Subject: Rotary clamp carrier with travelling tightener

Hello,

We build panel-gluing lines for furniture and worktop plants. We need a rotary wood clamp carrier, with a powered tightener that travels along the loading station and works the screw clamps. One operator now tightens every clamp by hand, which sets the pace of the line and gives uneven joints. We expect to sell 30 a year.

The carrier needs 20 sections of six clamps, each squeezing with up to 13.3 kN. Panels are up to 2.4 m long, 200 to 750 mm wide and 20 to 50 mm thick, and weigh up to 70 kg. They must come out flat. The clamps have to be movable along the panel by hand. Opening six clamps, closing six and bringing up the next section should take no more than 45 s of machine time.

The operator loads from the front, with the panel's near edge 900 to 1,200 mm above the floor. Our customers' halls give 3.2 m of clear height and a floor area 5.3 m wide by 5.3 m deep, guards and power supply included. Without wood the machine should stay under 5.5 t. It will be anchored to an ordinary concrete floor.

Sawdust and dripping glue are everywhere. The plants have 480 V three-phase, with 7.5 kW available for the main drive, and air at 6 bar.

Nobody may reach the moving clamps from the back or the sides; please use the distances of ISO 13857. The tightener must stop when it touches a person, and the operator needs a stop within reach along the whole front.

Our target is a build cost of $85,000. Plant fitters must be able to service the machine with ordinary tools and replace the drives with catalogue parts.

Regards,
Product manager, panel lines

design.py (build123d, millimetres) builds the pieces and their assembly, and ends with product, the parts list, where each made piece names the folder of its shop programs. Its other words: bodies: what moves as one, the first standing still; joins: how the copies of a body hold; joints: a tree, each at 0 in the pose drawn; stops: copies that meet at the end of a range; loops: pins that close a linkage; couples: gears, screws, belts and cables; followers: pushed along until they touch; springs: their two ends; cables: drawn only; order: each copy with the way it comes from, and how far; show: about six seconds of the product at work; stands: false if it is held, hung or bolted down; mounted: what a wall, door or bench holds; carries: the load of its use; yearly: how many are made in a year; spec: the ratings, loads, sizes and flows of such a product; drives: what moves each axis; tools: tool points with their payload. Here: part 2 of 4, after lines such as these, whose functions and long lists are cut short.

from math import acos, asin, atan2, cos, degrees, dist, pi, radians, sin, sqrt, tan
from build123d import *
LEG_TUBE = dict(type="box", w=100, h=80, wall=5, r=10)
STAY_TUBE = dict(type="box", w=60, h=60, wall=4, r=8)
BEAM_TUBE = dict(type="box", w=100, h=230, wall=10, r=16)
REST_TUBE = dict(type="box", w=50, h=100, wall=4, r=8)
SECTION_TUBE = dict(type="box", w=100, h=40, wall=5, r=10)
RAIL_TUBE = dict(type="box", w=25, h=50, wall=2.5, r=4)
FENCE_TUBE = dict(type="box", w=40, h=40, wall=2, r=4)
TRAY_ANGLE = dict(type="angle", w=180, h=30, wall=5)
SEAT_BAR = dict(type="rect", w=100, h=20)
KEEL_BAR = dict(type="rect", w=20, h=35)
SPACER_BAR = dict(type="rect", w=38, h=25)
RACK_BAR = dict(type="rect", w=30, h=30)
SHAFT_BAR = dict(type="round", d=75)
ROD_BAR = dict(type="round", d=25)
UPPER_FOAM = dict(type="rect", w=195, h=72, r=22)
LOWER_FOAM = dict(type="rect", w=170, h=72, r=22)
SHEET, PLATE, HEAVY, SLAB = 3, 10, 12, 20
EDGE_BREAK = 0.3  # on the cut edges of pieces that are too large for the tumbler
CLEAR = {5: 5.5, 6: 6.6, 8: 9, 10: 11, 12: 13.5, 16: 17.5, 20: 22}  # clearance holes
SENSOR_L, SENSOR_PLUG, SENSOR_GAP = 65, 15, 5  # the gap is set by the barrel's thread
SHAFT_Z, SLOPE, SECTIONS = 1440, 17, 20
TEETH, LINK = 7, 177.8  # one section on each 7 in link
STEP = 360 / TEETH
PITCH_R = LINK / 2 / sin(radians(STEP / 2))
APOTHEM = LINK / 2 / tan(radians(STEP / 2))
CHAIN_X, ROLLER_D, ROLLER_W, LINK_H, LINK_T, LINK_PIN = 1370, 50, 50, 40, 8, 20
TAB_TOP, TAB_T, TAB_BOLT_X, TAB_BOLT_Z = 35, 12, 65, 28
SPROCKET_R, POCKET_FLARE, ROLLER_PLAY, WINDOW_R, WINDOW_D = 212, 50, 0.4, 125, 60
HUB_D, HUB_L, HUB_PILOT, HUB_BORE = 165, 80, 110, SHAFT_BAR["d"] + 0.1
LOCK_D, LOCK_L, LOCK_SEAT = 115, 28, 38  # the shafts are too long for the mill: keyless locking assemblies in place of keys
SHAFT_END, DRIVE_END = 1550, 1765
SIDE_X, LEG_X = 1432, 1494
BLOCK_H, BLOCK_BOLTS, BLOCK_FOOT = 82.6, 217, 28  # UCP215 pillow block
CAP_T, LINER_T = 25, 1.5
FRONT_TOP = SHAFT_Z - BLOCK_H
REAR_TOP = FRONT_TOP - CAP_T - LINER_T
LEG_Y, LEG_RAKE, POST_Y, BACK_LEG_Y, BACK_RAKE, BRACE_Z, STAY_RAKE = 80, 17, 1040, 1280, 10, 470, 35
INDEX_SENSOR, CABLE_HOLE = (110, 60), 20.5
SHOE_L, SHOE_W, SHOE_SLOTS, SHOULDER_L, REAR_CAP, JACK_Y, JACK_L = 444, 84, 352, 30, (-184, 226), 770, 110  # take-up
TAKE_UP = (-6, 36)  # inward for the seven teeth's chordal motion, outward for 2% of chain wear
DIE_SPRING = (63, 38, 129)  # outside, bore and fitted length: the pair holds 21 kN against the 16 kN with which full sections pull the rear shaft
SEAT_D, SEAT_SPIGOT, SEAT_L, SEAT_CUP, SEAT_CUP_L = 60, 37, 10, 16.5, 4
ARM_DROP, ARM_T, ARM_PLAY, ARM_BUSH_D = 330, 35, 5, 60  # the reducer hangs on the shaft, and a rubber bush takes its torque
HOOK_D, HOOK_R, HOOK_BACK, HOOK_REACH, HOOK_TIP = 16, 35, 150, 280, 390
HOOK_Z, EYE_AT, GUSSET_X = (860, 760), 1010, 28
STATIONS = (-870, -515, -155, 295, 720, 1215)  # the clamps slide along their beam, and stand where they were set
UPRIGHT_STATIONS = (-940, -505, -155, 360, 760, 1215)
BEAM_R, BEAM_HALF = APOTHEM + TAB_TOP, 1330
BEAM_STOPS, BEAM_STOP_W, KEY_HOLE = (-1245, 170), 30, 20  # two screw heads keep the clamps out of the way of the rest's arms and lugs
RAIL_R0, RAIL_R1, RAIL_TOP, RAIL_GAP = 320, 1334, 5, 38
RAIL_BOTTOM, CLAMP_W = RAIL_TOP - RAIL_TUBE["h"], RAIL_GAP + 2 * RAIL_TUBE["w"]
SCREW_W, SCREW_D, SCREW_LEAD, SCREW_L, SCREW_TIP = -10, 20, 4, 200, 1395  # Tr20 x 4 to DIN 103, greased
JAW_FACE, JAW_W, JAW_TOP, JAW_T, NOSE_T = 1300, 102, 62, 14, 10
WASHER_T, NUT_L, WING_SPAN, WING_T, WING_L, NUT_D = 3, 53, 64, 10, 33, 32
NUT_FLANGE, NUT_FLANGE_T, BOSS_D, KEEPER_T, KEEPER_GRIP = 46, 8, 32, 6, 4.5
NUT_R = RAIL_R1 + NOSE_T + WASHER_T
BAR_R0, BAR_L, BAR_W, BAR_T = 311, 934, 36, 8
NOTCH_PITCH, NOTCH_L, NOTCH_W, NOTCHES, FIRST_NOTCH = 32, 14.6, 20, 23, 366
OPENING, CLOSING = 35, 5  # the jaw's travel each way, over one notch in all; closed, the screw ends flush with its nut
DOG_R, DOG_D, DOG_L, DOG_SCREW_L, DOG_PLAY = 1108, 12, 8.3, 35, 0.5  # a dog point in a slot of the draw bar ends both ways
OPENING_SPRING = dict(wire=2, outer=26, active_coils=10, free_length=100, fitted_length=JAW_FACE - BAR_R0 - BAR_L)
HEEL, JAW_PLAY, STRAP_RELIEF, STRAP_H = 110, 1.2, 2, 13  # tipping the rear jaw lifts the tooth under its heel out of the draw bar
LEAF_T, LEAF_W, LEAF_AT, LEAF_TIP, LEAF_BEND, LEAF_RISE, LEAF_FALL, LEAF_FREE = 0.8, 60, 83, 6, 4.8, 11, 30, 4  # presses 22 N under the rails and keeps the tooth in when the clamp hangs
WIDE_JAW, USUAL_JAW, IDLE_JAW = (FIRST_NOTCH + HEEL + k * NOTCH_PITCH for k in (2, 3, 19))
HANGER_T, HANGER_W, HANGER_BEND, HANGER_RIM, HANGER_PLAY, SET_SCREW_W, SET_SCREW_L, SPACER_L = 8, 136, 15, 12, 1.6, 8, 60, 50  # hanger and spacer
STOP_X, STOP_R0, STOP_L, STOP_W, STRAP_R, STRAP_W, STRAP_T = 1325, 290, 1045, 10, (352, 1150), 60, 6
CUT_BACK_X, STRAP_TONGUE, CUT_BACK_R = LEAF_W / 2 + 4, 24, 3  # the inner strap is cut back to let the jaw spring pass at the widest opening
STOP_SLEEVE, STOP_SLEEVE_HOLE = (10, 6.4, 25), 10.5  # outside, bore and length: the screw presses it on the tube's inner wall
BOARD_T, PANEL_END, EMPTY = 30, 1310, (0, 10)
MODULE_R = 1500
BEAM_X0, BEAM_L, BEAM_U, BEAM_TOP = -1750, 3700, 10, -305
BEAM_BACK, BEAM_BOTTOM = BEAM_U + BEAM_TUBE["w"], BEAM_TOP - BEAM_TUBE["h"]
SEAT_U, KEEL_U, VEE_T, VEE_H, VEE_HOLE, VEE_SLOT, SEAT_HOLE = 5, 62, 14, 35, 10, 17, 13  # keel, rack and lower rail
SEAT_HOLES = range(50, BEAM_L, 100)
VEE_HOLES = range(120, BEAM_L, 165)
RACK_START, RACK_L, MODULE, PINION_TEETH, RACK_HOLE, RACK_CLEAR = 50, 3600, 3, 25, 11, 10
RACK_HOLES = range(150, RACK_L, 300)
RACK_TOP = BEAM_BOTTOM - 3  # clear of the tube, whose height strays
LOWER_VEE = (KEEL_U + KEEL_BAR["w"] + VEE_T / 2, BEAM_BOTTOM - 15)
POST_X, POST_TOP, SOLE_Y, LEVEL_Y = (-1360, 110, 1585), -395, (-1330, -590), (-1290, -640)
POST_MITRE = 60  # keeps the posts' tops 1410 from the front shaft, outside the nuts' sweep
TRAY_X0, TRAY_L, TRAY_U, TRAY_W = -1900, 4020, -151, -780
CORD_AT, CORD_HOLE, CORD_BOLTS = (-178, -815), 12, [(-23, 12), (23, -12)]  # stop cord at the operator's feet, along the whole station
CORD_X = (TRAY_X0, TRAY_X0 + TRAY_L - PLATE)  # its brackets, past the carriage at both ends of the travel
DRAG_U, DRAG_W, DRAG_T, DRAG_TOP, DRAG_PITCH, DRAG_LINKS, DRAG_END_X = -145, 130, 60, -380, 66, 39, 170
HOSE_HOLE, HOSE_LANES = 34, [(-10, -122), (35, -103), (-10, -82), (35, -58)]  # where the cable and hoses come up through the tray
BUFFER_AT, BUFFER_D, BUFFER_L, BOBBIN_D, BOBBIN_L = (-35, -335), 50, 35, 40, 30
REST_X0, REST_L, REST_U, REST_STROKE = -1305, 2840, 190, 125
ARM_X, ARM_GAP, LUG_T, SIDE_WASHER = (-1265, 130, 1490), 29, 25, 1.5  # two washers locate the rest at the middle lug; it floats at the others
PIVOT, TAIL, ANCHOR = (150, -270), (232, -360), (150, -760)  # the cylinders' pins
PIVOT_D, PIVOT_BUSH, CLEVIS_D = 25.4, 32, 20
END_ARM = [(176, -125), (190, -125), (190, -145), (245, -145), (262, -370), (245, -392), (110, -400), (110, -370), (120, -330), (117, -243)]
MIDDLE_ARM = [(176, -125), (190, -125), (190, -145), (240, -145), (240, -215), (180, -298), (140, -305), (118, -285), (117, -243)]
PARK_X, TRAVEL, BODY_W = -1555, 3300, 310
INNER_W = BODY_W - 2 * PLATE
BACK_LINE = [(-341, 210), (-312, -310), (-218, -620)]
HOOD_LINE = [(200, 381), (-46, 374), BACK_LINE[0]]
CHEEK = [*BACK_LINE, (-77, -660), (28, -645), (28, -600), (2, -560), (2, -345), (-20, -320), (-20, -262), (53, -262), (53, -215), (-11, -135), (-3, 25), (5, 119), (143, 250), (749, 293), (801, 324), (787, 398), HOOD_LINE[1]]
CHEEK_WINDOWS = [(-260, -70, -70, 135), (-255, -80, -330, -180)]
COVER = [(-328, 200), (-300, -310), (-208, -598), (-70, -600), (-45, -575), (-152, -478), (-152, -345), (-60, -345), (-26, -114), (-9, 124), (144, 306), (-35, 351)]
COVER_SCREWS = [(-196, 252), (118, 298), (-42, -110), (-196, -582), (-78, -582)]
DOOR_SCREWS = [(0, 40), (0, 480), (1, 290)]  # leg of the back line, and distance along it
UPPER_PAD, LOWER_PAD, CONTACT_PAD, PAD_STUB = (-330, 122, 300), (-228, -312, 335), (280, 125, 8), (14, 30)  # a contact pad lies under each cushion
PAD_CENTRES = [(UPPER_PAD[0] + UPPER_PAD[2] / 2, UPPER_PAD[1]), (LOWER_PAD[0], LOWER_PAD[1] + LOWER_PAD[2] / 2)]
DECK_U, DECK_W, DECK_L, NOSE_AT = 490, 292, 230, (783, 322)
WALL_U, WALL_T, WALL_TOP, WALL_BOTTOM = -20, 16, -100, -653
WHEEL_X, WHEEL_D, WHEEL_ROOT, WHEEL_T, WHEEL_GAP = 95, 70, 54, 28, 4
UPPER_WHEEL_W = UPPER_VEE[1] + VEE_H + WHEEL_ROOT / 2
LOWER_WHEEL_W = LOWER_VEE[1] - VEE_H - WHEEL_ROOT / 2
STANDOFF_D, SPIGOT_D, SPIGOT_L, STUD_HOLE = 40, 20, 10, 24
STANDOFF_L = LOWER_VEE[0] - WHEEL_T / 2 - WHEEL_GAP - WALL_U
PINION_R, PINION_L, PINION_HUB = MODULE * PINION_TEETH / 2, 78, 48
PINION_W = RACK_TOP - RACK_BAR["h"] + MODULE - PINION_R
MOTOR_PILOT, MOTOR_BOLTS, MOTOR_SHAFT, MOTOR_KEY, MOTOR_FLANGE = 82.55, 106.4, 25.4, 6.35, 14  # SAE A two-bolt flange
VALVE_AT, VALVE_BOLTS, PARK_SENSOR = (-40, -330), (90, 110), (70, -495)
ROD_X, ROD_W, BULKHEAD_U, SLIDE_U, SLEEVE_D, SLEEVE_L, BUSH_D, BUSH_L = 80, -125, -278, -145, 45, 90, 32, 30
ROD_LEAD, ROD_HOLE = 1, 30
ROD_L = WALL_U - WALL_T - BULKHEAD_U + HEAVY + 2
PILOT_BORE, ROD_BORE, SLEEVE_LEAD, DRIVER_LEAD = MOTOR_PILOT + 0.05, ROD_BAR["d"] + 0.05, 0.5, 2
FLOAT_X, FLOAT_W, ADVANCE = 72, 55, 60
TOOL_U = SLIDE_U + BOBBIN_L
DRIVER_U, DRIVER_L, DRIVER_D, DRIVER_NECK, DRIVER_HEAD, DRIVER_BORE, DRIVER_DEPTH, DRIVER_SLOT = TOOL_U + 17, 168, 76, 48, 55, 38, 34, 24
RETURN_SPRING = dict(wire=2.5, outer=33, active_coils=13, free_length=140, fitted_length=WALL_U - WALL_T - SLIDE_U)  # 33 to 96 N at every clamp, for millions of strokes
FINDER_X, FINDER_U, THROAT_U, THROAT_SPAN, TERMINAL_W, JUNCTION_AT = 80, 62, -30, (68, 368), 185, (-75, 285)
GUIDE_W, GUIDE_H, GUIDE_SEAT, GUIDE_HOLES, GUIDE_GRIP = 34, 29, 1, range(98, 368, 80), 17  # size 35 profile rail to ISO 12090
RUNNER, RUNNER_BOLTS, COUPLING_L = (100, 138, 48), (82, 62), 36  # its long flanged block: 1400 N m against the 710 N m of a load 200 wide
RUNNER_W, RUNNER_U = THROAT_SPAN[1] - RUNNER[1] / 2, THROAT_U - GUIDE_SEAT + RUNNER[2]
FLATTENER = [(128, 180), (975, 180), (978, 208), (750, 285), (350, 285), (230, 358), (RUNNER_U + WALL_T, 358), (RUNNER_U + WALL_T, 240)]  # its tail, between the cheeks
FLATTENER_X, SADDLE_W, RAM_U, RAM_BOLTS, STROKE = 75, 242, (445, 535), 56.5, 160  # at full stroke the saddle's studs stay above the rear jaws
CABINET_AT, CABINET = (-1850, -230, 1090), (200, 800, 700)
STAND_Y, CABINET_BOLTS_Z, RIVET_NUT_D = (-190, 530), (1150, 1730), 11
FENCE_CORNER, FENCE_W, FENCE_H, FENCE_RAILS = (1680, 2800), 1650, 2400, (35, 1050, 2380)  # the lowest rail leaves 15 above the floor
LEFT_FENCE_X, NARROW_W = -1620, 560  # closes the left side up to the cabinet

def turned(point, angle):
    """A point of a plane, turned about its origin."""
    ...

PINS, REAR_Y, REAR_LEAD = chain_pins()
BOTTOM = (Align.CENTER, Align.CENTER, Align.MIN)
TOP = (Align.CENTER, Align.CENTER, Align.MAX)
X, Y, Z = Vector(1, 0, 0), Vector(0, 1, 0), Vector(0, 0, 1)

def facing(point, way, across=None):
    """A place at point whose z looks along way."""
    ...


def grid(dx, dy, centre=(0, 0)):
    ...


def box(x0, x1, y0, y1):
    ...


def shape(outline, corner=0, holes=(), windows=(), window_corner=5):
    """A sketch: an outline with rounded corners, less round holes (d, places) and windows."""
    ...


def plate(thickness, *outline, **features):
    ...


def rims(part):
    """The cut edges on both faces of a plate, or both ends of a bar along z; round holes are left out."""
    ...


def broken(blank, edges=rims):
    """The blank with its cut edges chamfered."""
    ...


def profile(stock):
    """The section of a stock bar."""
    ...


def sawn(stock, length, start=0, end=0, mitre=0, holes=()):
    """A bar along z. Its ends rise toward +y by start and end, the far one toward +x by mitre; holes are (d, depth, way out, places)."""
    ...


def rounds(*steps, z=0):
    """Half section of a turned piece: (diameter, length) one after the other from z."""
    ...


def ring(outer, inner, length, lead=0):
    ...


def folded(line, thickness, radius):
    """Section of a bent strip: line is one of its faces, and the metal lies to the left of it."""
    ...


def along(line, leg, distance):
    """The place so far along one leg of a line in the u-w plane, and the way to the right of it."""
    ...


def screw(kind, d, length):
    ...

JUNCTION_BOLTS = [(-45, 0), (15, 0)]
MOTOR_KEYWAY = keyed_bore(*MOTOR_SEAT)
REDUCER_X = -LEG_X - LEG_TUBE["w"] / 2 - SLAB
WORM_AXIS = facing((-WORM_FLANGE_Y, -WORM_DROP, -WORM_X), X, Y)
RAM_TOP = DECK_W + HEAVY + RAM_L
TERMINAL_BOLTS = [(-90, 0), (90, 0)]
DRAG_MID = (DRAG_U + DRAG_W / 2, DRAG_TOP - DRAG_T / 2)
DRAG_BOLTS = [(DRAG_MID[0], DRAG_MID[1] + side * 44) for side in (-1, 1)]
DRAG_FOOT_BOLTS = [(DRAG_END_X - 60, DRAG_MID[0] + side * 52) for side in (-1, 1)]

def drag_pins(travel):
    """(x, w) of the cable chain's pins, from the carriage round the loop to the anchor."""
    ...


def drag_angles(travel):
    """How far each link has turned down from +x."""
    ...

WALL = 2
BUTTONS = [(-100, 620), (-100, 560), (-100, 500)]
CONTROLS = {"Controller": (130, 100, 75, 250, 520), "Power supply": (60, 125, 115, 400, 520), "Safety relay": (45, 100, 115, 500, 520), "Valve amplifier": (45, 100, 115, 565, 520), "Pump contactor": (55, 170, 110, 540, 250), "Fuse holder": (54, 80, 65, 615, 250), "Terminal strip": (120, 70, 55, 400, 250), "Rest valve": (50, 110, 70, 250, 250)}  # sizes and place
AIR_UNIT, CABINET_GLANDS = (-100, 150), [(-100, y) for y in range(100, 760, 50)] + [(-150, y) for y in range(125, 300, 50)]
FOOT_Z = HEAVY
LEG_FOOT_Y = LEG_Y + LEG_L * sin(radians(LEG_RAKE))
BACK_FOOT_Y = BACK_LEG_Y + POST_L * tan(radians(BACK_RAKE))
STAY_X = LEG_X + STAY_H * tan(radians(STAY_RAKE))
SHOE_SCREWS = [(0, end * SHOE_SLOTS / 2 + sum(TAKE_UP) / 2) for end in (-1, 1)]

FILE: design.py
def make_take_up_shoe():
    """Slides on the rear cap; the nose guides the spring."""
    with BuildPart() as part:
        with BuildSketch():
            add(shape(box(-SHOE_W / 2, SHOE_W / 2, -SHOE_L / 2, SHOE_L / 2), 5, holes=[(20, [(0, -BLOCK_BOLTS / 2), (0, BLOCK_BOLTS / 2)])]))
            with Locations((0, -SHOE_L / 2)):
                Rectangle(26, 40)
            with Locations((0, -SHOE_SLOTS / 2), (0, SHOE_SLOTS / 2)):
                SlotCenterToCenter(TAKE_UP[1] - TAKE_UP[0] - 1.6, 17.6, rotation=90, mode=Mode.SUBTRACT)
        extrude(amount=CAP_T)
    return broken(part.part)


def make_jack_lug():
    return plate(SLAB, box(SIDE_X + HEAVY - LEG_X, 35, -40, 40), holes=[(16, [(0, 0)])])


def make_spring_seat():
    with BuildPart() as part:
        revolve(rounds((SEAT_D, SEAT_L), (SEAT_SPIGOT, SEAT_L), z=-SEAT_L), Axis.Z)
        chamfer(part.edges().sort_by(Axis.Z)[-1], 1)
        with Locations(facing((0, 0, -SEAT_L), -Z)):
            Cylinder(SEAT_CUP / 2, SEAT_CUP_L, align=TOP, mode=Mode.SUBTRACT)
    return part.part


def spring(sizes):
    return ring(sizes["outer"], sizes["outer"] - 2 * sizes["wire"], sizes["fitted_length"])


def make_stick_hook():
    with BuildPart() as part:
        with BuildLine(Plane.XZ) as path:
            FilletPolyline((0, HOOK_BACK), (0, 0), (HOOK_REACH, 0), (HOOK_REACH, HOOK_TIP), radius=HOOK_R)
        with BuildSketch(Plane.XY.offset(HOOK_BACK)):
            Circle(HOOK_D / 2)
        sweep(path=path.line)
    return part.part


SPROCKETS = [(-CHAIN_X, 1), (0, 1), (CHAIN_X, -1)]  # and the side to which the hub points


def shaft(left_end):
    with BuildPart() as part:
        extrude(Pos(0, 0, -left_end) * profile(SHAFT_BAR), left_end + SHAFT_END)
        chamfer(part.edges().filter_by(GeomType.CIRCLE), EDGE_BREAK)
    return part.part


def make_front_shaft():
    return shaft(DRIVE_END)


def make_rear_shaft():
    return shaft(SHAFT_END)


def make_sprocket():
    """A tooth stands on +x."""
    seat, flare = ROLLER_D / 2 + ROLLER_PLAY, radians(POCKET_FLARE)
    with BuildSketch() as pocket:
        Circle(seat)
        touch, out = (-seat * sin(flare), seat * cos(flare)), (80 * cos(flare), 80 * sin(flare))
        Polygon((touch[0], -touch[1]), (touch[0] + out[0], -touch[1] - out[1]), (touch[0] + out[0], touch[1] + out[1]), touch, align=None)
    with BuildPart() as part:
        with BuildSketch():
            Circle(SPROCKET_R)
            with PolarLocations(PITCH_R, TEETH, STEP / 2):
                add(pocket.sketch, mode=Mode.SUBTRACT)
            with PolarLocations(WINDOW_R, TEETH):
                Circle(WINDOW_D / 2, mode=Mode.SUBTRACT)
            Circle(HUB_PILOT / 2 + 0.15, mode=Mode.SUBTRACT)
        extrude(amount=SLAB)
    return broken(part.part)


def make_sprocket_hub():
    """The bore centres it. The three on a shaft are turned until their teeth lie on a straightedge, and then locked."""
    with BuildPart() as part:
        revolve(rounds((HUB_PILOT, SLAB), (HUB_D, HUB_L - SLAB)), Axis.Z)
        with Locations((0, 0, HUB_L)):
            CounterBoreHole(HUB_BORE / 2, LOCK_D / 2, LOCK_SEAT)
        chamfer(part.edges().filter_by(GeomType.CIRCLE).group_by(Axis.Z)[0] + part.edges().filter_by(GeomType.CIRCLE).group_by(Axis.Z)[-1], 1)
    return part.part


# ================================================================ sections and clamps
TAB_X = [x + (TAB_BOLT_X if x < 0 else -TAB_BOLT_X) for x, _ in SPROCKETS]


def make_section_beam():
    """Its screws into the chains' tabs go in through holes in the outer wall."""
    half, wall = SECTION_TUBE["h"] / 2, SECTION_TUBE["wall"]
    bolts = [(side * TAB_BOLT_Z, BEAM_HALF + x) for side in (-1, 1) for x in TAB_X]
    return broken(sawn(SECTION_TUBE, 2 * BEAM_HALF, holes=[(CLEAR[12], wall, -Y, [(w, -half, z) for w, z in bolts]), (KEY_HOLE, wall, Y, [(w, half, z) for w, z in bolts]), (8, wall, Y, [(BEAM_STOP_W, half, BEAM_HALF + x) for x in BEAM_STOPS])]))


def make_clamp_rail():
    return sawn(RAIL_TUBE, RAIL_R1 - RAIL_R0)


BAR_BOTTOM = SCREW_W - BAR_T / 2  # the screw is welded into a slot on the bar's centre line
CAST_FILLET = 2
SPACER_W = BAR_BOTTOM - 0.3 - SPACER_BAR["h"] / 2
HANGER_BACK, HANGER_HALF = RAIL_R0 - BEAM_R, (SECTION_TUBE["w"] + HANGER_PLAY) / 2
HANGER_WINDOW = box(HANGER_BACK - SECTION_TUBE["h"] - HANGER_PLAY, HANGER_BACK, -HANGER_HALF, HANGER_HALF)
HANGER_NECK = HANGER_T + HANGER_BEND + 6
HANGER_EAR = [(HANGER_NECK, RAIL_BOTTOM - 7), *box(HANGER_WINDOW[0][0] - HANGER_RIM, HANGER_BACK + HANGER_RIM, -HANGER_HALF - HANGER_RIM, HANGER_HALF + HANGER_RIM), (HANGER_NECK, SET_SCREW_W + 14)]
TAIL_SLOT = box(-BAR_W / 2 - 1, BAR_W / 2 + 1, BAR_BOTTOM - 0.3, BAR_BOTTOM + BAR_T + 0.7)


def make_clamp_hanger():
    """Its two ears slide on the section's beam. The rails butt on its bridge, at y = 0, which keeps the draw bar's tail and takes the set screw."""
    half = HANGER_W / 2
    with BuildPart() as part:
        extrude(folded([(-half, half * 2), (-half, 0), (half, 0), (half, half * 2)], HANGER_T, HANGER_T + HANGER_BEND), half * 2, both=True)
        extrude(Plane.YZ * shape([(-10, HANGER_EAR[0][1]), *HANGER_EAR, (-10, HANGER_EAR[-1][1])], 4, windows=[HANGER_WINDOW]), HANGER_W, both=True, mode=Mode.INTERSECT)
        extrude(Plane.XZ * shape(TAIL_SLOT, 0.5), HANGER_T, dir=Y, mode=Mode.SUBTRACT)
        with Locations(facing((0, 0, SET_SCREW_W), -Y)):
            Cylinder(6, HANGER_T, align=TOP, mode=Mode.SUBTRACT)
    return part.part


def make_clamp_spacer():
    """Parts the rails, carries the draw bar, and takes its stop; with that screwed out, the bar goes back far enough to free the nut."""
    return sawn(SPACER_BAR, SPACER_L, holes=[(16, SPACER_BAR["h"], Y, [(0, SPACER_BAR["h"] / 2, SPACER_L / 2)])])


SCREW_HOLE, JAW_WEB, FACE_T = SCREW_D + 1.5, 8, 12


def make_front_jaw():
    """Its face lies on y = 0; the nose reaches between the rails, the end plate closes them, and two hooks keep the nut by its flange."""
    back, end = JAW_FACE - RAIL_R1, JAW_FACE - RAIL_R1 - NOSE_T
    lip, rim = end - WASHER_T - NUT_FLANGE_T - 0.7, NUT_FLANGE / 2 + 1
    hook = [(end, rim), (lip, rim), (lip, rim - 1 - KEEPER_GRIP), (lip - KEEPER_T, rim - 1 - KEEPER_GRIP), (lip - KEEPER_T, rim + KEEPER_T), (end, rim + KEEPER_T + 3)]
    floor = SCREW_W + BOSS_D / 2 + 1
    pocket = shape([(-FACE_T - 1, floor), (-FACE_T - 1, JAW_TOP - 18), (back + 1, 35), (back + 1, floor)], CAST_FILLET)
    with BuildPart() as part:
        extrude(Plane.XZ * shape(box(-JAW_W / 2, JAW_W / 2, RAIL_TOP, JAW_TOP), 3), FACE_T)
        extrude(Plane.XZ.offset(-back) * shape([(-CLAMP_W / 2, RAIL_BOTTOM), (CLAMP_W / 2, RAIL_BOTTOM), (CLAMP_W / 2, RAIL_TOP), (RAIL_GAP / 2, 20), (-RAIL_GAP / 2, 20), (-CLAMP_W / 2, RAIL_TOP)]), NOSE_T)
        extrude(Plane.YZ * shape([(0, SCREW_W + 8), (0, JAW_TOP - 12), (-FACE_T, JAW_TOP - 12), (end, 36), (end, SCREW_W + 8)]), RAIL_GAP / 2, both=True)
        for side in (-1, 1):
            extrude(Plane.YZ.offset(side * JAW_WEB / 2) * pocket, RAIL_GAP / 2, dir=X * side, mode=Mode.SUBTRACT)
        fillet(part.edges().filter_by_position(Axis.X, -JAW_WEB / 2, JAW_WEB / 2).filter_by(lambda edge: abs(edge.center().X) > 1), CAST_FILLET - 0.5)
        for side in (-1, 1):
            extrude(Plane.YZ * shape([(y, SCREW_W + side * w) for y, w in hook]), RAIL_GAP / 2, both=True)
        with Locations(facing((0, 0, SCREW_W), Y)):
            Cylinder(BOSS_D / 2, -back, align=TOP)
            Cylinder(SCREW_HOLE / 2, -end, align=TOP, mode=Mode.SUBTRACT)
    return part.part


TOOTH_W, TOOTH_LEAD = NOTCH_W - 1, 1.5
JAW_WINDOW = [(24, 21), (66, 21), (24, 42)]
GUSSET_T, SOLE_TOP, STRAP_LAND = 7, RAIL_TOP + 8, 4
WEDGE_W, WEDGE_L, WEDGE_BOTTOM = 34, 70, BAR_BOTTOM + BAR_T + 1  # backs the tooth, between the rails


LEAF_SEAT, LEAF_HOLE = RAIL_BOTTOM - STRAP_H, JAW_T / 2


def rear_jaw_casting():
    """Its face lies on y = 0. Under load it cocks, with its strap under the rails and its heel on them, and the face stands square."""
    sole, toe = RAIL_TOP + JAW_PLAY, HEEL - JAW_T
    with BuildPart() as part:
        extrude(Plane.XZ * shape(box(-JAW_W / 2, JAW_W / 2, LEAF_SEAT - 1, JAW_TOP), 3), -JAW_T)
        extrude(Plane.XZ * shape(box(-LEAF_W / 2 - 0.4, LEAF_W / 2 + 0.4, LEAF_SEAT - 1, LEAF_SEAT)), -JAW_T, mode=Mode.SUBTRACT)
        extrude(Plane.YZ * shape([(0, sole), (0, RAIL_BOTTOM), (STRAP_LAND, RAIL_BOTTOM), (JAW_T, RAIL_BOTTOM - STRAP_RELIEF), (JAW_T, sole)]), CLAMP_W / 2 + JAW_PLAY, both=True, mode=Mode.SUBTRACT)
        extrude(Plane.YZ * shape([(0, sole), (toe, sole), (toe, RAIL_TOP), (HEEL, RAIL_TOP), (HEEL, SOLE_TOP), (0, SOLE_TOP)]), CLAMP_W / 2, both=True)
        for x in (-CLAMP_W / 2, CLAMP_W / 2 - GUSSET_T):
            extrude(Plane.YZ.offset(x) * shape([(JAW_T, sole), (HEEL, sole), (HEEL, SOLE_TOP), (JAW_T, JAW_TOP - 2)], windows=[JAW_WINDOW], window_corner=2), GUSSET_T)
        extrude(Plane.YZ * shape([(HEEL - WEDGE_L, sole), (toe, WEDGE_BOTTOM), (HEEL, WEDGE_BOTTOM), (HEEL, sole)]), WEDGE_W / 2, both=True)
        extrude(Plane.YZ * shape([(toe, WEDGE_BOTTOM), (toe, SCREW_W), (toe + TOOTH_LEAD, BAR_BOTTOM), (HEEL, BAR_BOTTOM), (HEEL, WEDGE_BOTTOM)]), TOOTH_W / 2, both=True)
        fillet(part.edges().filter_by_position(Axis.Y, JAW_T, JAW_T).filter_by_position(Axis.Z, sole + 1, JAW_TOP - 5).filter_by_position(Axis.X, GUSSET_T - CLAMP_W / 2, CLAMP_W / 2 - GUSSET_T), CAST_FILLET)
    return part.part


def make_rear_jaw():
    with BuildPart() as part:
        add(rear_jaw_casting())
        with Locations((0, LEAF_HOLE, LEAF_SEAT)):
            Cylinder(2.5, STRAP_H, align=BOTTOM, mode=Mode.SUBTRACT)
    return part.part


def leaf_line():
    """The spring's upper face, from its tip over the crest that bears under the rails to its root on the strap."""
    up = turned((0, LEAF_BEND / cos(radians(LEAF_RISE + LEAF_FALL) / 2)), (LEAF_RISE - LEAF_FALL) / 2)
    y, z = LEAF_AT + up[0], RAIL_BOTTOM - LEAF_BEND + up[1]
    tip = turned((LEAF_TIP, 0), -LEAF_FALL)
    return [(y + tip[0], z + tip[1]), (y, z), (y - (z - LEAF_SEAT) / tan(radians(LEAF_RISE)), LEAF_SEAT), (0, LEAF_SEAT)]


def make_jaw_spring():
    with BuildPart() as part:
        extrude(folded(leaf_line(), LEAF_T, LEAF_BEND), LEAF_W, dir=Z)
        with Locations(facing((LEAF_HOLE, LEAF_SEAT, LEAF_W / 2), Y)):
            Cylinder(CLEAR[5] / 2, LEAF_T, align=TOP, mode=Mode.SUBTRACT)
    return part.part


def make_draw_bar():
    notches = [box(-NOTCH_W / 2, NOTCH_W / 2, y - NOTCH_L, y) for y in (BAR_R0 - FIRST_NOTCH - k * NOTCH_PITCH for k in range(NOTCHES))]
    half = [(BAR_W / 2, 0), (BAR_W / 2, -BAR_L), (SCREW_D / 2 + 0.1, -BAR_L), (SCREW_D / 2 + 0.1, BAR_R0 + SCREW_L - SCREW_TIP)]
    with BuildPart() as part:
        with BuildSketch():
            add(shape(half + [(-x, y) for x, y in half[::-1]], windows=notches, window_corner=0))
            with Locations((0, BAR_R0 - DOG_R - (OPENING - CLOSING) / 2)):
                SlotOverall(OPENING + CLOSING + DOG_D, DOG_D + DOG_PLAY, rotation=90, mode=Mode.SUBTRACT)
        extrude(amount=BAR_T)
    return broken(part.part)


def make_clamp_screw():
    with BuildPart() as part:
        Cylinder(SCREW_D / 2, SCREW_L, align=BOTTOM)
    return part.part


def make_opening_spring():
    return spring(OPENING_SPRING)


WING_OUTLINE = [(10, NUT_L - WING_L), (NUT_D / 2, NUT_L - WING_L), (WING_SPAN / 2, NUT_L - 16), (WING_SPAN / 2, NUT_L - 6), (WING_SPAN / 2 - 6, NUT_L), (10, NUT_L)]


def nut_body():
    with BuildPart() as part:
        revolve(rounds((NUT_FLANGE, NUT_FLANGE_T), (NUT_D, NUT_L - NUT_FLANGE_T)), Axis.Z)
        fillet(part.edges().filter_by(GeomType.CIRCLE).group_by(Axis.Z)[1].sort_by(SortBy.RADIUS)[0], CAST_FILLET)
    return part.part


def make_clamp_nut():
    """Bears on z = 0; its two wings stand along x."""
    with BuildPart() as part:
        add(nut_body())
        for side in (-1, 1):
            extrude(Plane.XZ * shape([(side * x, z) for x, z in WING_OUTLINE]), WING_T / 2, both=True)
        Hole(SCREW_D / 2)
    return part.part


def make_panel_stop():
    half, wall = RAIL_TUBE["w"] / 2, RAIL_TUBE["wall"]
    return broken(sawn(RAIL_TUBE, STOP_L, holes=[(d, wall, X * side, [(side * half, 0, r - STOP_R0) for r in STRAP_R]) for d, side in ((CLEAR[6], -1), (STOP_SLEEVE_HOLE, 1))]))


STRAP_BEND = 15
STRAP_LINE = [(-CLAMP_W / 2, RAIL_BOTTOM - STRAP_T), (STOP_X - STATIONS[-1], RAIL_BOTTOM - STRAP_T), (STOP_X - STATIONS[-1], RAIL_TOP + 20)]


def make_stop_strap():
    with BuildPart() as part:
        extrude(folded(STRAP_LINE, STRAP_T, STRAP_BEND), STRAP_W, dir=Z)
        with Locations(facing((STRAP_LINE[1][0], STOP_W, STRAP_W / 2), X)):
            Cylinder(3, STRAP_T, align=TOP, mode=Mode.SUBTRACT)
    return part.part


def make_inner_stop_strap():
    """Its full width laps the outer rail, and only a tongue runs on under the clamp."""
    with BuildPart() as part:
        add(make_stop_strap())
        extrude(Plane.XZ.offset(-RAIL_BOTTOM) * shape(box(-CLAMP_W, CUT_BACK_X, STRAP_TONGUE, 2 * STRAP_W), CUT_BACK_R), STRAP_T, mode=Mode.SUBTRACT)
    return part.part


# ================================================================ rail module
def in_room(u, w):
    """(y, z) of a point of the module."""
    y, z = turned((u - MODULE_R, w), SLOPE)
    return y, SHAFT_Z + z


def on_sole(u):
    """w at which a line of constant u meets the top of the sole plates."""
    return (SLAB - in_room(u, 0)[1]) / cos(radians(SLOPE))


POST_U = BEAM_BACK + LEG_TUBE["h"] / 2
SEAT_MID = SEAT_U + SEAT_BAR["w"] / 2
RACK_SCREW_W, LOWER_SCREW_W = RACK_TOP - RACK_HOLE, LOWER_VEE[1] - VEE_HOLE
KEEL_MID = (KEEL_U + KEEL_BAR["w"] / 2, BEAM_BOTTOM - KEEL_BAR["h"] / 2)
SEAT_CENTRE, STOP_SPREAD, STOP_HOLE = (SEAT_MID, BEAM_TOP + SEAT_BAR["h"] / 2), 30, 22
STOP_SCREWS = [(SEAT_MID - STOP_SPREAD, SEAT_CENTRE[1]), (SEAT_MID + STOP_SPREAD, SEAT_CENTRE[1]), KEEL_MID]


def make_front_beam():
    return broken(sawn(BEAM_TUBE, BEAM_L, holes=[(10, BEAM_TUBE["wall"], Y, [(SEAT_MID - BEAM_U - BEAM_TUBE["w"] / 2, BEAM_TUBE["h"] / 2, z) for z in SEAT_HOLES])]))


def make_rail_seat():
    return sawn(SEAT_BAR, BEAM_L, holes=[(SEAT_HOLE, SEAT_BAR["h"], Y, [(0, SEAT_BAR["h"] / 2, z) for z in SEAT_HOLES]), (8, 24, -X, [(-SEAT_BAR["w"] / 2, 0, z) for z in VEE_HOLES]), *[(10, STOP_HOLE, out, [(-STOP_SPREAD, 0, z), (STOP_SPREAD, 0, z)]) for out, z in ((-Z, 0), (Z, BEAM_L))]])


def make_keel():
    """The beam is too long for the mill: the holes for rail and rack are drilled after welding, from a jig that rolls on the upper rail"""
    wide = KEEL_BAR["w"]
    return sawn(KEEL_BAR, BEAM_L, holes=[(8, wide, X, [(wide / 2, LOWER_SCREW_W - KEEL_MID[1], z) for z in VEE_HOLES] + [(wide / 2, RACK_SCREW_W - KEEL_MID[1], RACK_START + z) for z in RACK_HOLES]), (10, STOP_HOLE, -Z, [(0, 0, 0)]), (10, STOP_HOLE, Z, [(0, 0, BEAM_L)])])


TOOTH_PITCH, PRESSURE, BACKLASH = radians(180) * MODULE, 20, 0.15
RACK_GAP_0 = (PARK_X - BEAM_X0 - RACK_START) % TOOTH_PITCH
RACK_GAPS = int((RACK_L - RACK_GAP_0) / TOOTH_PITCH - 0.5) + 1


def make_rack():
    """Along z, with its teeth toward -y."""
    half, line = RACK_BAR["h"] / 2, MODULE - RACK_BAR["h"] / 2
    width = lambda y: (TOOTH_PITCH / 2 + BACKLASH) / 2 + (line - y) * tan(radians(PRESSURE))
    root = line + 1.25 * MODULE
    flanks = [(y, RACK_GAP_0 + k * TOOTH_PITCH + side * width(y)) for k in range(RACK_GAPS) for side, y in ((-1, -half), (-1, root), (1, root), (1, -half))]
    with BuildPart() as part:
        extrude(Plane.YZ * shape([(-half, 0), *flanks, (-half, RACK_L), (half, RACK_L), (half, 0)]), RACK_BAR["w"] / 2, both=True)
        with Locations(*[facing((0, half - RACK_HOLE, z), X) for z in RACK_HOLES]):
            Cylinder(RACK_CLEAR / 2, RACK_BAR["w"], mode=Mode.SUBTRACT)
    return part.part


def make_end_stop():
    u, w = BUFFER_AT
    outline = [(BEAM_U, KEEL_MID[1] - 16), (BEAM_BACK, KEEL_MID[1] - 16), (BEAM_BACK, BEAM_TOP + 26), (BEAM_U, BEAM_TOP + 26), (u - 27, w + 24), (u - 27, w - 27), (BEAM_U, w - 38)]
    return plate(SLAB, outline, 5, holes=[(CLEAR[10], [*STOP_SCREWS, BUFFER_AT])])


def make_module_post():
    """The rim of its open, mitred top is chamfered inside and out."""
    with BuildPart() as part:
        add(sawn(LEG_TUBE, POST_TOP - LEG_TUBE["h"] / 2 * tan(radians(POST_MITRE)) - on_sole(POST_U) - EDGE_BREAK, -SLOPE, -POST_MITRE))
        extrude(part.faces().filter_by(GeomType.PLANE).sort_by(Axis.Z)[-1], EDGE_BREAK, dir=Z, taper=45)
    return part.part


def make_sole_plate():
    return broken(plate(SLAB, box(-60, 60, 0, SOLE_Y[1] - SOLE_Y[0]), 8, holes=[(20, [(0, y - SOLE_Y[0]) for y in LEVEL_Y]), (CLEAR[12], [(-38, y - SOLE_Y[0]) for y in LEVEL_Y])]))


CORD_SCREWS = [(CORD_AT[0] + u, CORD_AT[1] + w) for u, w in CORD_BOLTS]


def make_tray_gusset():
    nose, under = CORD_SCREWS[0][0] - 12, TRAY_W - TRAY_ANGLE["wall"]
    outline = [(nose, under), (nose, under - 52), (TRAY_U, under - 52), (-70, under - 130), (-95, on_sole(-95)), (BEAM_BACK, on_sole(BEAM_BACK)), (BEAM_BACK, under)]
    return broken(plate(PLATE, outline, holes=[(CORD_HOLE, [CORD_AT])]))


def make_cord_bracket():
    """Hangs under an end of the chain tray; one holds the stop cord's eye, the other its switch."""
    nose, under = CORD_SCREWS[0][0] - 12, TRAY_W - TRAY_ANGLE["wall"]
    return broken(plate(PLATE, box(nose, -60, under - 52, under), holes=[(CORD_HOLE, [CORD_AT]), (6, CORD_SCREWS)]))


def make_post_gusset():
    u = BEAM_BACK + LEG_TUBE["h"]
    return broken(plate(PLATE, [(u, on_sole(u)), (u + 150, on_sole(u + 150)), (u + 150, on_sole(u + 150) + 20), (u + 15, -800), (u, -800)]))


def make_chain_tray():
    """Its lip stands up along the lower edge, and guides the cable chain."""
    root = (TRAY_ANGLE["wall"], TRAY_ANGLE["wall"], 0)
    angle = sawn(TRAY_ANGLE, TRAY_L, holes=[(d, TRAY_ANGLE["wall"], -Y, [(u - TRAY_U, 0, x - TRAY_X0) for x, u in places]) for d, places in ((CLEAR[6], DRAG_FOOT_BOLTS), (HOSE_HOLE, HOSE_LANES))])
    return broken(angle, lambda tray: [*rims(tray), *tray.edges().filter_by(Axis.Z).filter_by(lambda edge: edge.length > TRAY_L - 1 and edge.distance_to(root) > 1)])


def make_park_flag():
    return plate(STRAP_T, box(-20, 20, -15, 15), 3)


def make_pivot_lug():
    u, w = PIVOT
    return plate(LUG_T, [(BEAM_BACK, w - 105), (u - 10, w - 105), (u + 32, w - 20), (u + 32, w + 14), (u + 14, w + 32), (u - 14, w + 32), (u - 32, w + 14), (BEAM_BACK, w - 50)], holes=[(PIVOT_BUSH, [PIVOT])])


def make_rest_bar():
    return broken(sawn(REST_TUBE, REST_L))


def make_end_arm():
    return plate(PLATE, END_ARM, holes=[(PIVOT_D + 0.2, [PIVOT]), (CLEVIS_D + 0.2, [TAIL])])


def make_middle_arm():
    return plate(PLATE, MIDDLE_ARM, holes=[(PIVOT_D + 0.2, [PIVOT])])


PIN_GRIP = ARM_GAP + 2 * PLATE + 0.5
ANCHOR_SHOULDER = ARM_X[0] - POST_X[0] - LEG_TUBE["w"] / 2 - 16.25


def headed_pin(d, grip, head_d, head):
    """The shank runs up from the head on z = 0, and a washer is screwed on its end."""
    with BuildPart() as part:
        revolve(rounds((head_d, head), (d - 0.04, grip), z=-head), Axis.Z)
        chamfer(part.edges().sort_by(Axis.Z)[-1], 1)
        with Locations((0, 0, grip)):
            Cylinder(5, 25, align=TOP, mode=Mode.SUBTRACT)
    return part.part


def make_pivot_pin():
    return headed_pin(PIVOT_D, PIN_GRIP, 34, 6)


def make_clevis_pin():
    return headed_pin(CLEVIS_D, PIN_GRIP, 28, 6)


def make_anchor_pin():
    return headed_pin(CLEVIS_D, 32.5, 40, ANCHOR_SHOULDER)


# ================================================================ carriage
HOSE_WINDOW = box(DRAG_U + 10, WALL_U - WALL_T - 10, DRAG_MID[1] - 23, DRAG_MID[1] + 23)
ROD_PLACES = [(-ROD_X, ROD_W), (ROD_X, ROD_W)]
FLOAT_PLACES = grid(2 * FLOAT_X, 2 * FLOAT_W, (0, SCREW_W))
UPPER_WHEELS = [(-WHEEL_X, UPPER_WHEEL_W), (WHEEL_X, UPPER_WHEEL_W)]
PUSHER_BOLTS = [(x, ROD_W + w) for x, w in grid(32.5, 32.5)[::3]]


def motor_seat(w):
    return [(PILOT_BORE, [(0, w)]), (12, [(-MOTOR_BOLTS / 2, w), (MOTOR_BOLTS / 2, w)])]


def make_cheek():
    """Side of the C-frame, with its service windows and the screw holes for the back door in its edge."""
    with BuildPart() as part:
        extrude(shape(CHEEK, 4, holes=[(6, COVER_SCREWS + DRAG_BOLTS), (PAD_STUB[0] + 10, PAD_CENTRES[1:])], windows=[*(box(*window) for window in CHEEK_WINDOWS), HOSE_WINDOW], window_corner=10), PLATE)
        with Locations(*[facing((place.Y, place.Z, PLATE / 2), (way.Y, way.Z, 0)) for place, way in (along(BACK_LINE, *at) for at in DOOR_SCREWS)]):
            Cylinder(2.5, 13, align=TOP, mode=Mode.SUBTRACT)
    return broken(part.part)


HOOD = [HOOD_LINE[0], HOOD_LINE[1], tuple(along(HOOD_LINE, 1, dist(*HOOD_LINE[1:]) - 3)[0])[1:]]
HOOD_BEND, DOOR_BEND, DOOR_HOLES = 12, 7, (PLATE / 2, BODY_W - PLATE / 2)


def make_hood():
    with BuildPart() as part:
        extrude(folded(HOOD, SHEET, HOOD_BEND), INNER_W, dir=Z)
        ends = part.edges().filter_by(Axis.Z).sort_by(Axis.X)
        chamfer([*ends[:2], *ends[-2:]], EDGE_BREAK)
    return part.part


def make_back_door():
    with BuildPart() as part:
        extrude(folded(BACK_LINE[::-1], SHEET, DOOR_BEND), BODY_W, dir=Z)
        ends = part.edges().filter_by(Axis.Z).sort_by(Axis.Y)
        chamfer([*rims(part.part), *ends[:2], *ends[-2:]], EDGE_BREAK)
        with Locations(*[facing((place.Y, place.Z, z), (way.Y, way.Z, 0)) for place, way in (along(BACK_LINE, *at) for at in DOOR_SCREWS) for z in DOOR_HOLES]):
            Cylinder(CLEAR[5] / 2, SHEET, align=BOTTOM, mode=Mode.SUBTRACT)
    return part.part

def make_roller_wall():
    holes = [*motor_seat(PINION_W), (16, UPPER_WHEELS), (CLEAR[12], ROD_PLACES), (8, grid(*VALVE_BOLTS, VALVE_AT)), (18, [PARK_SENSOR]), (SPIGOT_D + 0.2, [(x, LOWER_WHEEL_W) for x, _ in UPPER_WHEELS])]
    return broken(plate(WALL_T, box(-INNER_W / 2, INNER_W / 2, WALL_BOTTOM, WALL_TOP), holes=holes))


def make_wheel_standoff():
    with BuildPart() as part:
        revolve(rounds((SPIGOT_D, SPIGOT_L), (STANDOFF_D, STANDOFF_L), z=-SPIGOT_L), Axis.Z)
        chamfer(part.edges().sort_by(Axis.Z)[0], 1)
        with Locations((0, 0, STANDOFF_L)):
            Cylinder(8, STUD_HOLE, align=TOP, mode=Mode.SUBTRACT)
    return part.part


def make_bulkhead():
    return plate(HEAVY, box(-INNER_W / 2, INNER_W / 2, ROD_W - 50, ROD_W + 28), holes=[(ROD_BORE, ROD_PLACES), (CLEAR[6], PUSHER_BOLTS)])


def throat_window(more=0):
    return box(92 - more, 132 + more, 280 - more, 350 + more)


def make_edge_trim():
    """Rubber channel round the window through which the flattener's tubes and leads pass."""
    with BuildPart() as part:
        extrude(Pos(0, 0, -2) * shape(throat_window(2), 7), WALL_T + 4)
        extrude(shape(throat_window(5), windows=[throat_window()]), WALL_T, mode=Mode.SUBTRACT)
        extrude(Pos(0, 0, -2) * shape(throat_window(-2), 3), WALL_T + 4, mode=Mode.SUBTRACT)
    return part.part


def throat_blank():
    holes = [(6, [(x, TERMINAL_W) for x, _ in TERMINAL_BOLTS]), (CLEAR[6], [(JUNCTION_AT[0] + x, JUNCTION_AT[1]) for x, _ in JUNCTION_BOLTS]), (8, [(0, w) for w in GUIDE_HOLES])]
    return plate(WALL_T, box(-INNER_W / 2, INNER_W / 2, *THROAT_SPAN), holes=holes, windows=[throat_window()])


def make_throat_plate():
    """The flattener's rail lies in the milled seat on z = 0; valves and junction box hang on the back."""
    with BuildPart() as part:
        add(throat_blank())
        extrude(shape(box(-GUIDE_W / 2 - 0.05, GUIDE_W / 2 + 0.05, *THROAT_SPAN)), GUIDE_SEAT, mode=Mode.SUBTRACT)
    return part.part


def make_cylinder_deck():
    return plate(HEAVY, box(-INNER_W / 2, INNER_W / 2, DECK_U - DECK_L / 2, DECK_U + DECK_L / 2), holes=[(30, [(0, u) for u in RAM_U]), (CLEAR[8], [p for u in RAM_U for p in grid(RAM_BOLTS, RAM_BOLTS, (0, u))])])


def make_nose_plate():
    return plate(PLATE, box(-INNER_W / 2, INNER_W / 2, 0, 70))


def make_sensor_arm():
    return plate(PLATE, [(WALL_U, -185), (WALL_U + 25, -185), (FINDER_U, -90), (FINDER_U, SCREW_W + 22), (FINDER_U - 30, SCREW_W + 22), (WALL_U, WALL_TOP - 5)])


def make_sensor_tab():
    return plate(STRAP_T, box(-25, 30, -22, 22), 3, holes=[(18, [(10, 0)])])


def make_side_cover():
    return broken(plate(SHEET, COVER, 5, holes=[(CLEAR[6], COVER_SCREWS), (PAD_STUB[0] + 2, PAD_CENTRES)]))


def make_upper_cushion():
    """Foam in a sprayed skin: a push passes through it to the contact pad."""
    return sawn(UPPER_FOAM, UPPER_PAD[2], mitre=-8)


def make_lower_cushion():
    return sawn(LOWER_FOAM, LOWER_PAD[2])


def make_pinion():
    """A tooth and the keyway stand on +x."""
    base, tip, root = PINION_R * cos(radians(PRESSURE)), PINION_R + MODULE, PINION_R - 1.25 * MODULE
    involute = lambda r: degrees(sqrt(max((r / base) ** 2 - 1, 0))) - degrees(atan2(sqrt(max(r**2 - base**2, 0)), base))
    half = lambda r: degrees((TOOTH_PITCH / 2 - BACKLASH) / 2 / PINION_R) + involute(PINION_R) - involute(r)
    radii = [base + (tip - base) * k / 4 for k in range(5)]
    with BuildSketch() as tooth:
        with BuildLine():
            flanks = [[turned((r, 0), side * half(r)) for r in radii] for side in (-1, 1)]
            for flank in flanks:
                Spline(*flank)
            Line(flanks[0][-1], flanks[1][-1])
            Polyline(flanks[0][0], turned((root - 1, 0), -half(base)), turned((root - 1, 0), half(base)), flanks[1][0])
        make_face()
    with BuildPart() as part:
        Cylinder(PINION_HUB / 2, PINION_L, align=BOTTOM)
        with BuildSketch(Plane.XY.offset(PINION_L)):
            Circle(root)
            with PolarLocations(0, PINION_TEETH):
                add(tooth.sketch)
        extrude(amount=-RACK_BAR["w"])
        extrude(MOTOR_KEYWAY, PINION_L, mode=Mode.SUBTRACT)
        with Locations(facing((PINION_HUB / 2, 0, 20), X)):
            Cylinder(4, 12, align=TOP, mode=Mode.SUBTRACT)
    return part.part


def make_return_spring():
    return spring(RETURN_SPRING)


def make_guide_rod():
    with BuildPart() as part:
        extrude(profile(ROD_BAR), ROD_L)
        chamfer(part.edges().sort_by(Axis.Z)[-1], ROD_LEAD)
        with Locations((0, 0, ROD_L)):
            Cylinder(6, ROD_HOLE, align=TOP, mode=Mode.SUBTRACT)
    return part.part


def make_tool_slide():
    """The motor's body floats in the gap between its two horns."""
    top, gap = SCREW_W + FLOAT_W + 24, 49
    outline = [(-115, ROD_W - 35), (115, ROD_W - 35), (115, ROD_W + 35), (96, top), (gap, top), (gap, SCREW_W - gap), (-gap, SCREW_W - gap), (-gap, top), (-96, top), (-115, ROD_W + 35)]
    return plate(HEAVY, outline, 8, holes=[(SLEEVE_D + 0.3, ROD_PLACES), (CLEAR[8], [*FLOAT_PLACES, (0, ROD_W)])])


def make_slide_sleeve():
    return ring(SLEEVE_D, BUSH_D, SLEEVE_L, SLEEVE_LEAD)


def make_motor_plate():
    return plate(WALL_T, box(-FLOAT_X - 20, FLOAT_X + 20, -FLOAT_W - 18, FLOAT_W + 18), 15, holes=[*motor_seat(0), (CLEAR[8], grid(2 * FLOAT_X, 2 * FLOAT_W))])


def make_nut_driver():
    """The slot across its mouth takes the wings of the nut."""
    with BuildPart() as part:
        revolve(rounds((DRIVER_NECK, DRIVER_L - DRIVER_HEAD), (DRIVER_D, DRIVER_HEAD)), Axis.Z)
        with Locations((0, 0, DRIVER_L)):
            Cylinder(DRIVER_BORE / 2, DRIVER_DEPTH, align=TOP, mode=Mode.SUBTRACT)
        chamfer(part.edges().group_by(Axis.Z)[-1], DRIVER_LEAD)
        with Locations((0, 0, DRIVER_L)):
            Box(DRIVER_D + 2, DRIVER_SLOT, DRIVER_DEPTH, align=TOP, mode=Mode.SUBTRACT)
        extrude(MOTOR_KEYWAY, DRIVER_L, mode=Mode.SUBTRACT)
        with Locations(facing((DRIVER_NECK / 2, 0, 20), X)):
            Cylinder(4, 12, align=TOP, mode=Mode.SUBTRACT)
    return part.part


TAB_SLOTS = [box(u - 15.1, u + 15.1, SADDLE_W - 0.1, SADDLE_W + HEAVY + 0.1) for u in RAM_U]


def make_flattener_bar():
    """The slots for the saddle's tabs stay square, for their welds."""
    blank = plate(HEAVY, FLATTENER, 4, windows=TAB_SLOTS, window_corner=0)
    return broken(blank, lambda bar: [edge for face in bar.faces().filter_by(Plane.XY) for edge in face.outer_wire().edges()])


def make_flattener_head():
    """Joins the bars' tails, and is screwed to the guide block."""
    half = FLATTENER_X + HEAVY / 2 + 6
    return plate(WALL_T, box(-half, half, RUNNER_W - 65, RUNNER_W + 65), 4, holes=[(CLEAR[10], grid(*RUNNER_BOLTS, (0, RUNNER_W)))])


def make_saddle():
    """Its four tabs are welded into the flattener bars."""
    inner, outer = FLATTENER_X - HEAVY / 2, FLATTENER_X + HEAVY / 2
    edge = [(inner, RAM_U[0] - 40), *[p for u in RAM_U for p in ((inner, u - 15), (outer - 3, u - 15), (outer - 3, u + 15), (inner, u + 15))], (inner, RAM_U[1] + 40)]
    return plate(HEAVY, edge + [(-x, u) for x, u in edge[::-1]], holes=[(CLEAR[16], [(0, u) for u in RAM_U])])


# ================================================================ cabinet stand and fence
STAND_X = CABINET_AT[0] + 1 + STAY_TUBE["w"] / 2


def make_cabinet_post():
    return broken(sawn(STAY_TUBE, CABINET_AT[2] + CABINET[2] - FOOT_Z, holes=[(RIVET_NUT_D, STAY_TUBE["wall"], -X, [(-STAY_TUBE["w"] / 2, 0, z - FOOT_Z) for z in CABINET_BOLTS_Z])]))


def make_cabinet_rail():
    return sawn(STAY_TUBE, STAND_Y[1] - STAND_Y[0] - STAY_TUBE["h"])


def make_fence_post():
    return broken(sawn(FENCE_TUBE, FENCE_H - SLAB))


def make_fence_rail():
    return sawn(FENCE_TUBE, FENCE_W - 2 * FENCE_TUBE["w"])


def make_short_fence_rail():
    return sawn(FENCE_TUBE, NARROW_W - 2 * FENCE_TUBE["w"])


def make_fence_foot():
    return plate(SLAB, box(-20, 20, -110, 20), 4, holes=[(CLEAR[10], [(0, -50), (0, -88)])])


# ================================================================ places
SIDES = (-1, 1)
ON_X, ON_Y = Plane.YZ.location, Plane.XZ.location  # a plate or bar whose z runs along +x, or along -y
MOD = Pos(0, 0, SHAFT_Z) * Rot(SLOPE, 0, 0) * Pos(0, -MODULE_R, 0)
CAR = MOD * Pos(PARK_X, 0, 0)
SHAFT_Y = (0, REAR_Y)
SHAFTS = [Pos(0, y, SHAFT_Z) * Rot(180 + SLOPE + k * (STEP / 2 + REAR_LEAD), 0, 0) * ON_X for k, y in enumerate(SHAFT_Y)]
HUBS = [at * Pos(0, 0, x - side * SLAB / 2) * Rot(90 - 90 * side, 0, 0) for at in SHAFTS for x, side in SPROCKETS]
BEARINGS = [Pos(s * LEG_X, y, SHAFT_Z) * Rot(0, 0, 90 - 90 * s) * ON_X for y in SHAFT_Y for s in SIDES]
LEGS = [Pos(s * LEG_X, end * LEG_FOOT_Y, FOOT_Z) * Rot(0, 0, 90 + 90 * end) * Rot(-LEG_RAKE, 0, 0) for s in SIDES for end in SIDES]
EYES = [leg * facing((0, -LEG_TUBE["h"] / 2 - 25, EYE_AT), X * s, -Y) for s, leg in zip(SIDES, LEGS[::2])]
FEET = [(s * x, y) for s in SIDES for x, y in ((LEG_X, -LEG_FOOT_Y), (LEG_X, LEG_FOOT_Y), (LEG_X, POST_Y), (LEG_X, BACK_FOOT_Y), (STAY_X, 0))] + [(STAND_X, y) for y in STAND_Y]
HOOK_Y = ((HOOK_Z[0] + HOOK_BACK / 2 + HOOK_R / 2 - FOOT_Z) * tan(radians(LEG_RAKE)) - LEG_FOOT_Y, POST_Y)
SPRING_Y, SHOE_MID = REAR_Y - SHOE_L / 2 - DIE_SPRING[2], FRONT_TOP - CAP_T / 2
BLOCK_SEATS = [Pos(s * LEG_X, y + end * BLOCK_BOLTS / 2, FRONT_TOP + BLOCK_FOOT) for y in SHAFT_Y for s in SIDES for end in SIDES]
SHOE_GUIDES = [Pos(s * LEG_X, REAR_Y + y, REAR_TOP) for s in SIDES for _, y in SHOE_SCREWS]
REDUCER = Pos(REDUCER_X, 0, SHAFT_Z) * ON_X
TORQUE_ARM = REDUCER * facing((0, -ARM_DROP, 0), -Z)
MOTORS = [CAR * facing((0, WALL_U - WALL_T, PINION_W), Y, -X), CAR * facing((0, TOOL_U, SCREW_W), Y, -X), REDUCER * WORM_AXIS * Rot(0, 0, 90)]
ROTORS = [motor * Rot(0, 0, 90) for motor in MOTORS]
PINION, DRIVER = ROTORS[0] * Pos(0, 0, WALL_T + 3), ROTORS[1] * Pos(0, 0, DRIVER_U - TOOL_U)
STUDS = [CAR * facing((x, u, w), Y) for u, w in ((WALL_U, UPPER_WHEEL_W), (WALL_U + STANDOFF_L, LOWER_WHEEL_W)) for x in (-WHEEL_X, WHEEL_X)]
WHEELS = [stud * Pos(0, 0, WHEEL_GAP + WHEEL_T / 2) for stud in STUDS]
RAMS = [CAR * facing((0, u, RAM_TOP), -Z, X) for u in RAM_U]
PUSHER = CAR * facing((0, BULKHEAD_U, ROD_W), Y, -Z)
REST_RAMS = [MOD * facing((x, *ANCHOR), Vector(0, *TAIL) - Vector(0, *ANCHOR), X) for x in ARM_X[::2]]
PIVOT_PINS = [MOD * facing((x - PIN_GRIP / 2, *PIVOT), X) for x in ARM_X]
CLEVIS_PINS = [MOD * facing((x - PIN_GRIP / 2, *TAIL), X) for x in ARM_X[::2]]
ANCHOR_PINS = [MOD * facing((x + s * 16.25, *ANCHOR), X * -s) for s, x in zip(SIDES, ARM_X[::2])]
PIN_ENDS = [pin * Pos(0, 0, PIN_GRIP) for pin in PIVOT_PINS + CLEVIS_PINS] + [pin * Pos(0, 0, 32.5) for pin in ANCHOR_PINS]
BEAM_ENDS = list(zip(SIDES, (BEAM_X0, BEAM_X0 + BEAM_L)))
FINDER = CAR * facing((FINDER_X + 10, FINDER_U, SCREW_W), Y, -X)
TERMINAL = CAR * Pos(0, THROAT_U - WALL_T, TERMINAL_W) * ON_Y
JUNCTION = CAR * Pos(JUNCTION_AT[0], THROAT_U - WALL_T, JUNCTION_AT[1]) * ON_Y
GUIDE = CAR * facing((0, THROAT_U - GUIDE_SEAT, 0), Y, -X)
CORD_SWITCH = MOD * Pos(CORD_X[1] + PLATE, *CORD_AT) * ON_X
CORD_EYE = MOD * Pos(CORD_X[0] + PLATE, *CORD_SCREWS[1]) * ON_X
VALVES = CAR * Pos(VALVE_AT[0], WALL_U - WALL_T, VALVE_AT[1]) * ON_Y
DRAG = [MOD * Pos(x, DRAG_MID[0], w) * Rot(0, angle, 0) for (x, w), angle in zip(drag_pins(0), [*drag_angles(0), 180])]
CAB = Pos(*CABINET_AT)
ON_RAIL = {name: CAB * facing((-WALL, *sizes[3:]), -X, Y) for name, sizes in CONTROLS.items()}
PANEL_HOLES = [CAB * facing((x, 0, z), -Y, X) for x, z in (*BUTTONS, AIR_UNIT)]
SENSOR_NUTS = [facing((-SIDE_X - HEAVY, INDEX_SENSOR[0], SHAFT_Z + INDEX_SENSOR[1]), -X), CAR * facing((PARK_SENSOR[0], WALL_U - WALL_T, PARK_SENSOR[1]), -Y), FINDER * facing((10, 0, 0), -Z), *[eye * Pos(10, 0, STRAP_T) for eye in EYES]]
SENSOR_TARGETS = [SIDE_X + HEAVY - CHAIN_X - SLAB / 2, BEAM_U - STRAP_T - WALL_U + WALL_T, MODULE_R - NUT_R - NUT_L - FINDER_U - 1, 56, 56]  # ahead of each nut: sprocket, park flag, clamp nut, and the light barrier's beam
SENSORS = [seat * Pos(0, 0, SENSOR_GAP - target) for seat, target in zip(SENSOR_NUTS, SENSOR_TARGETS)]
GLANDS = [CAB * facing((x, y, 0), -Z) for x, y in CABINET_GLANDS]
CABINET_BOLTS = [facing((CABINET_AT[0], y, z), -X) for y in STAND_Y for z in CABINET_BOLTS_Z]
EARTHS = [facing((-LEG_X - LEG_TUBE["w"] / 2, -150, BRACE_Z), -X), Pos(POST_X[0] - 40, -830, SLAB)]
FENCES = [Pos(FENCE_CORNER[0], FENCE_CORNER[1] - FENCE_TUBE["w"] / 2 - FENCE_W) * Rot(0, 0, 90), *[Pos(FENCE_CORNER[0] + FENCE_TUBE["w"] / 2 - k * FENCE_W, FENCE_CORNER[1]) * Rot(0, 0, 180) for k in range(2)]]
FENCES += [Pos(LEFT_FENCE_X, FENCE_CORNER[1] - FENCE_TUBE["w"] / 2 - k * FENCE_W) * Rot(0, 0, -90) for k in range(2)]
PANEL_WIDTHS = [FENCE_W] * (len(FENCES) - 1) + [NARROW_W]
FENCE_POSTS = [fence * Pos(x, 0) for fence, wide in zip(FENCES, PANEL_WIDTHS) for x in (FENCE_TUBE["w"] / 2, wide - FENCE_TUBE["w"] / 2)]
MESHES = [[fence * Pos(FENCE_W / 2, -FENCE_TUBE["w"] / 2, (low + high) / 2) * ON_Y for fence in FENCES[:-1]] for low, high in zip(FENCE_RAILS, FENCE_RAILS[1:])]


def section_place(a, b):
    """The section between two chain pins: its origin lies where the shaft is while it rides on a sprocket."""
    return Pos(0, (a[0] + b[0]) / 2, (a[1] + b[1]) / 2) * Rot(degrees(atan2(a[0] - b[0], b[1] - a[1])), 0, 0) * Pos(0, APOTHEM, 0)


SECTION = [section_place(a, b) for a, b in zip(PINS, PINS[1:] + PINS[:1])]
LINKS = [[at * Pos(x, -APOTHEM, 0) * Rot(0, 180 * (x < 0), 0) for x, _ in SPROCKETS] for at in SECTION]
CLAMPS = [at * Pos(x, 0, 0) for k, at in enumerate(SECTION) for x in (UPRIGHT_STATIONS if k == 2 else STATIONS)]
PER = len(STATIONS)
JAWS = [IDLE_JAW] + [WIDE_JAW] * (2 * PER - 1) + [USUAL_JAW] * (PER * (SECTIONS - 2))
REAR_JAWS = [at * Pos(0, -r, 0) for at, r in zip(CLAMPS, JAWS)]
STOP_SLEEVES = [at * facing((STOP_X + RAIL_TUBE["wall"], -r, STOP_W), X) for at in SECTION for r in STRAP_R]
INNER_STRAPS, OUTER_STRAPS = ([at * Pos(STATIONS[-1], STRAP_W / 2 - r, 0) * ON_Y for at in SECTION] for r in STRAP_R)
LOADED = [k for k in range(3, SECTIONS) if k not in EMPTY]


def layer(side, near, thickness):
    """A plate square to x whose inner face lies at side x near."""
    return Pos(min(side * near, side * (near + thickness)), 0, 0) * ON_X


def copies(piece, places):
    return [place * piece for place in places]


if __name__ == "__main__":
    m8x20 = screw("cap", 8, 20)
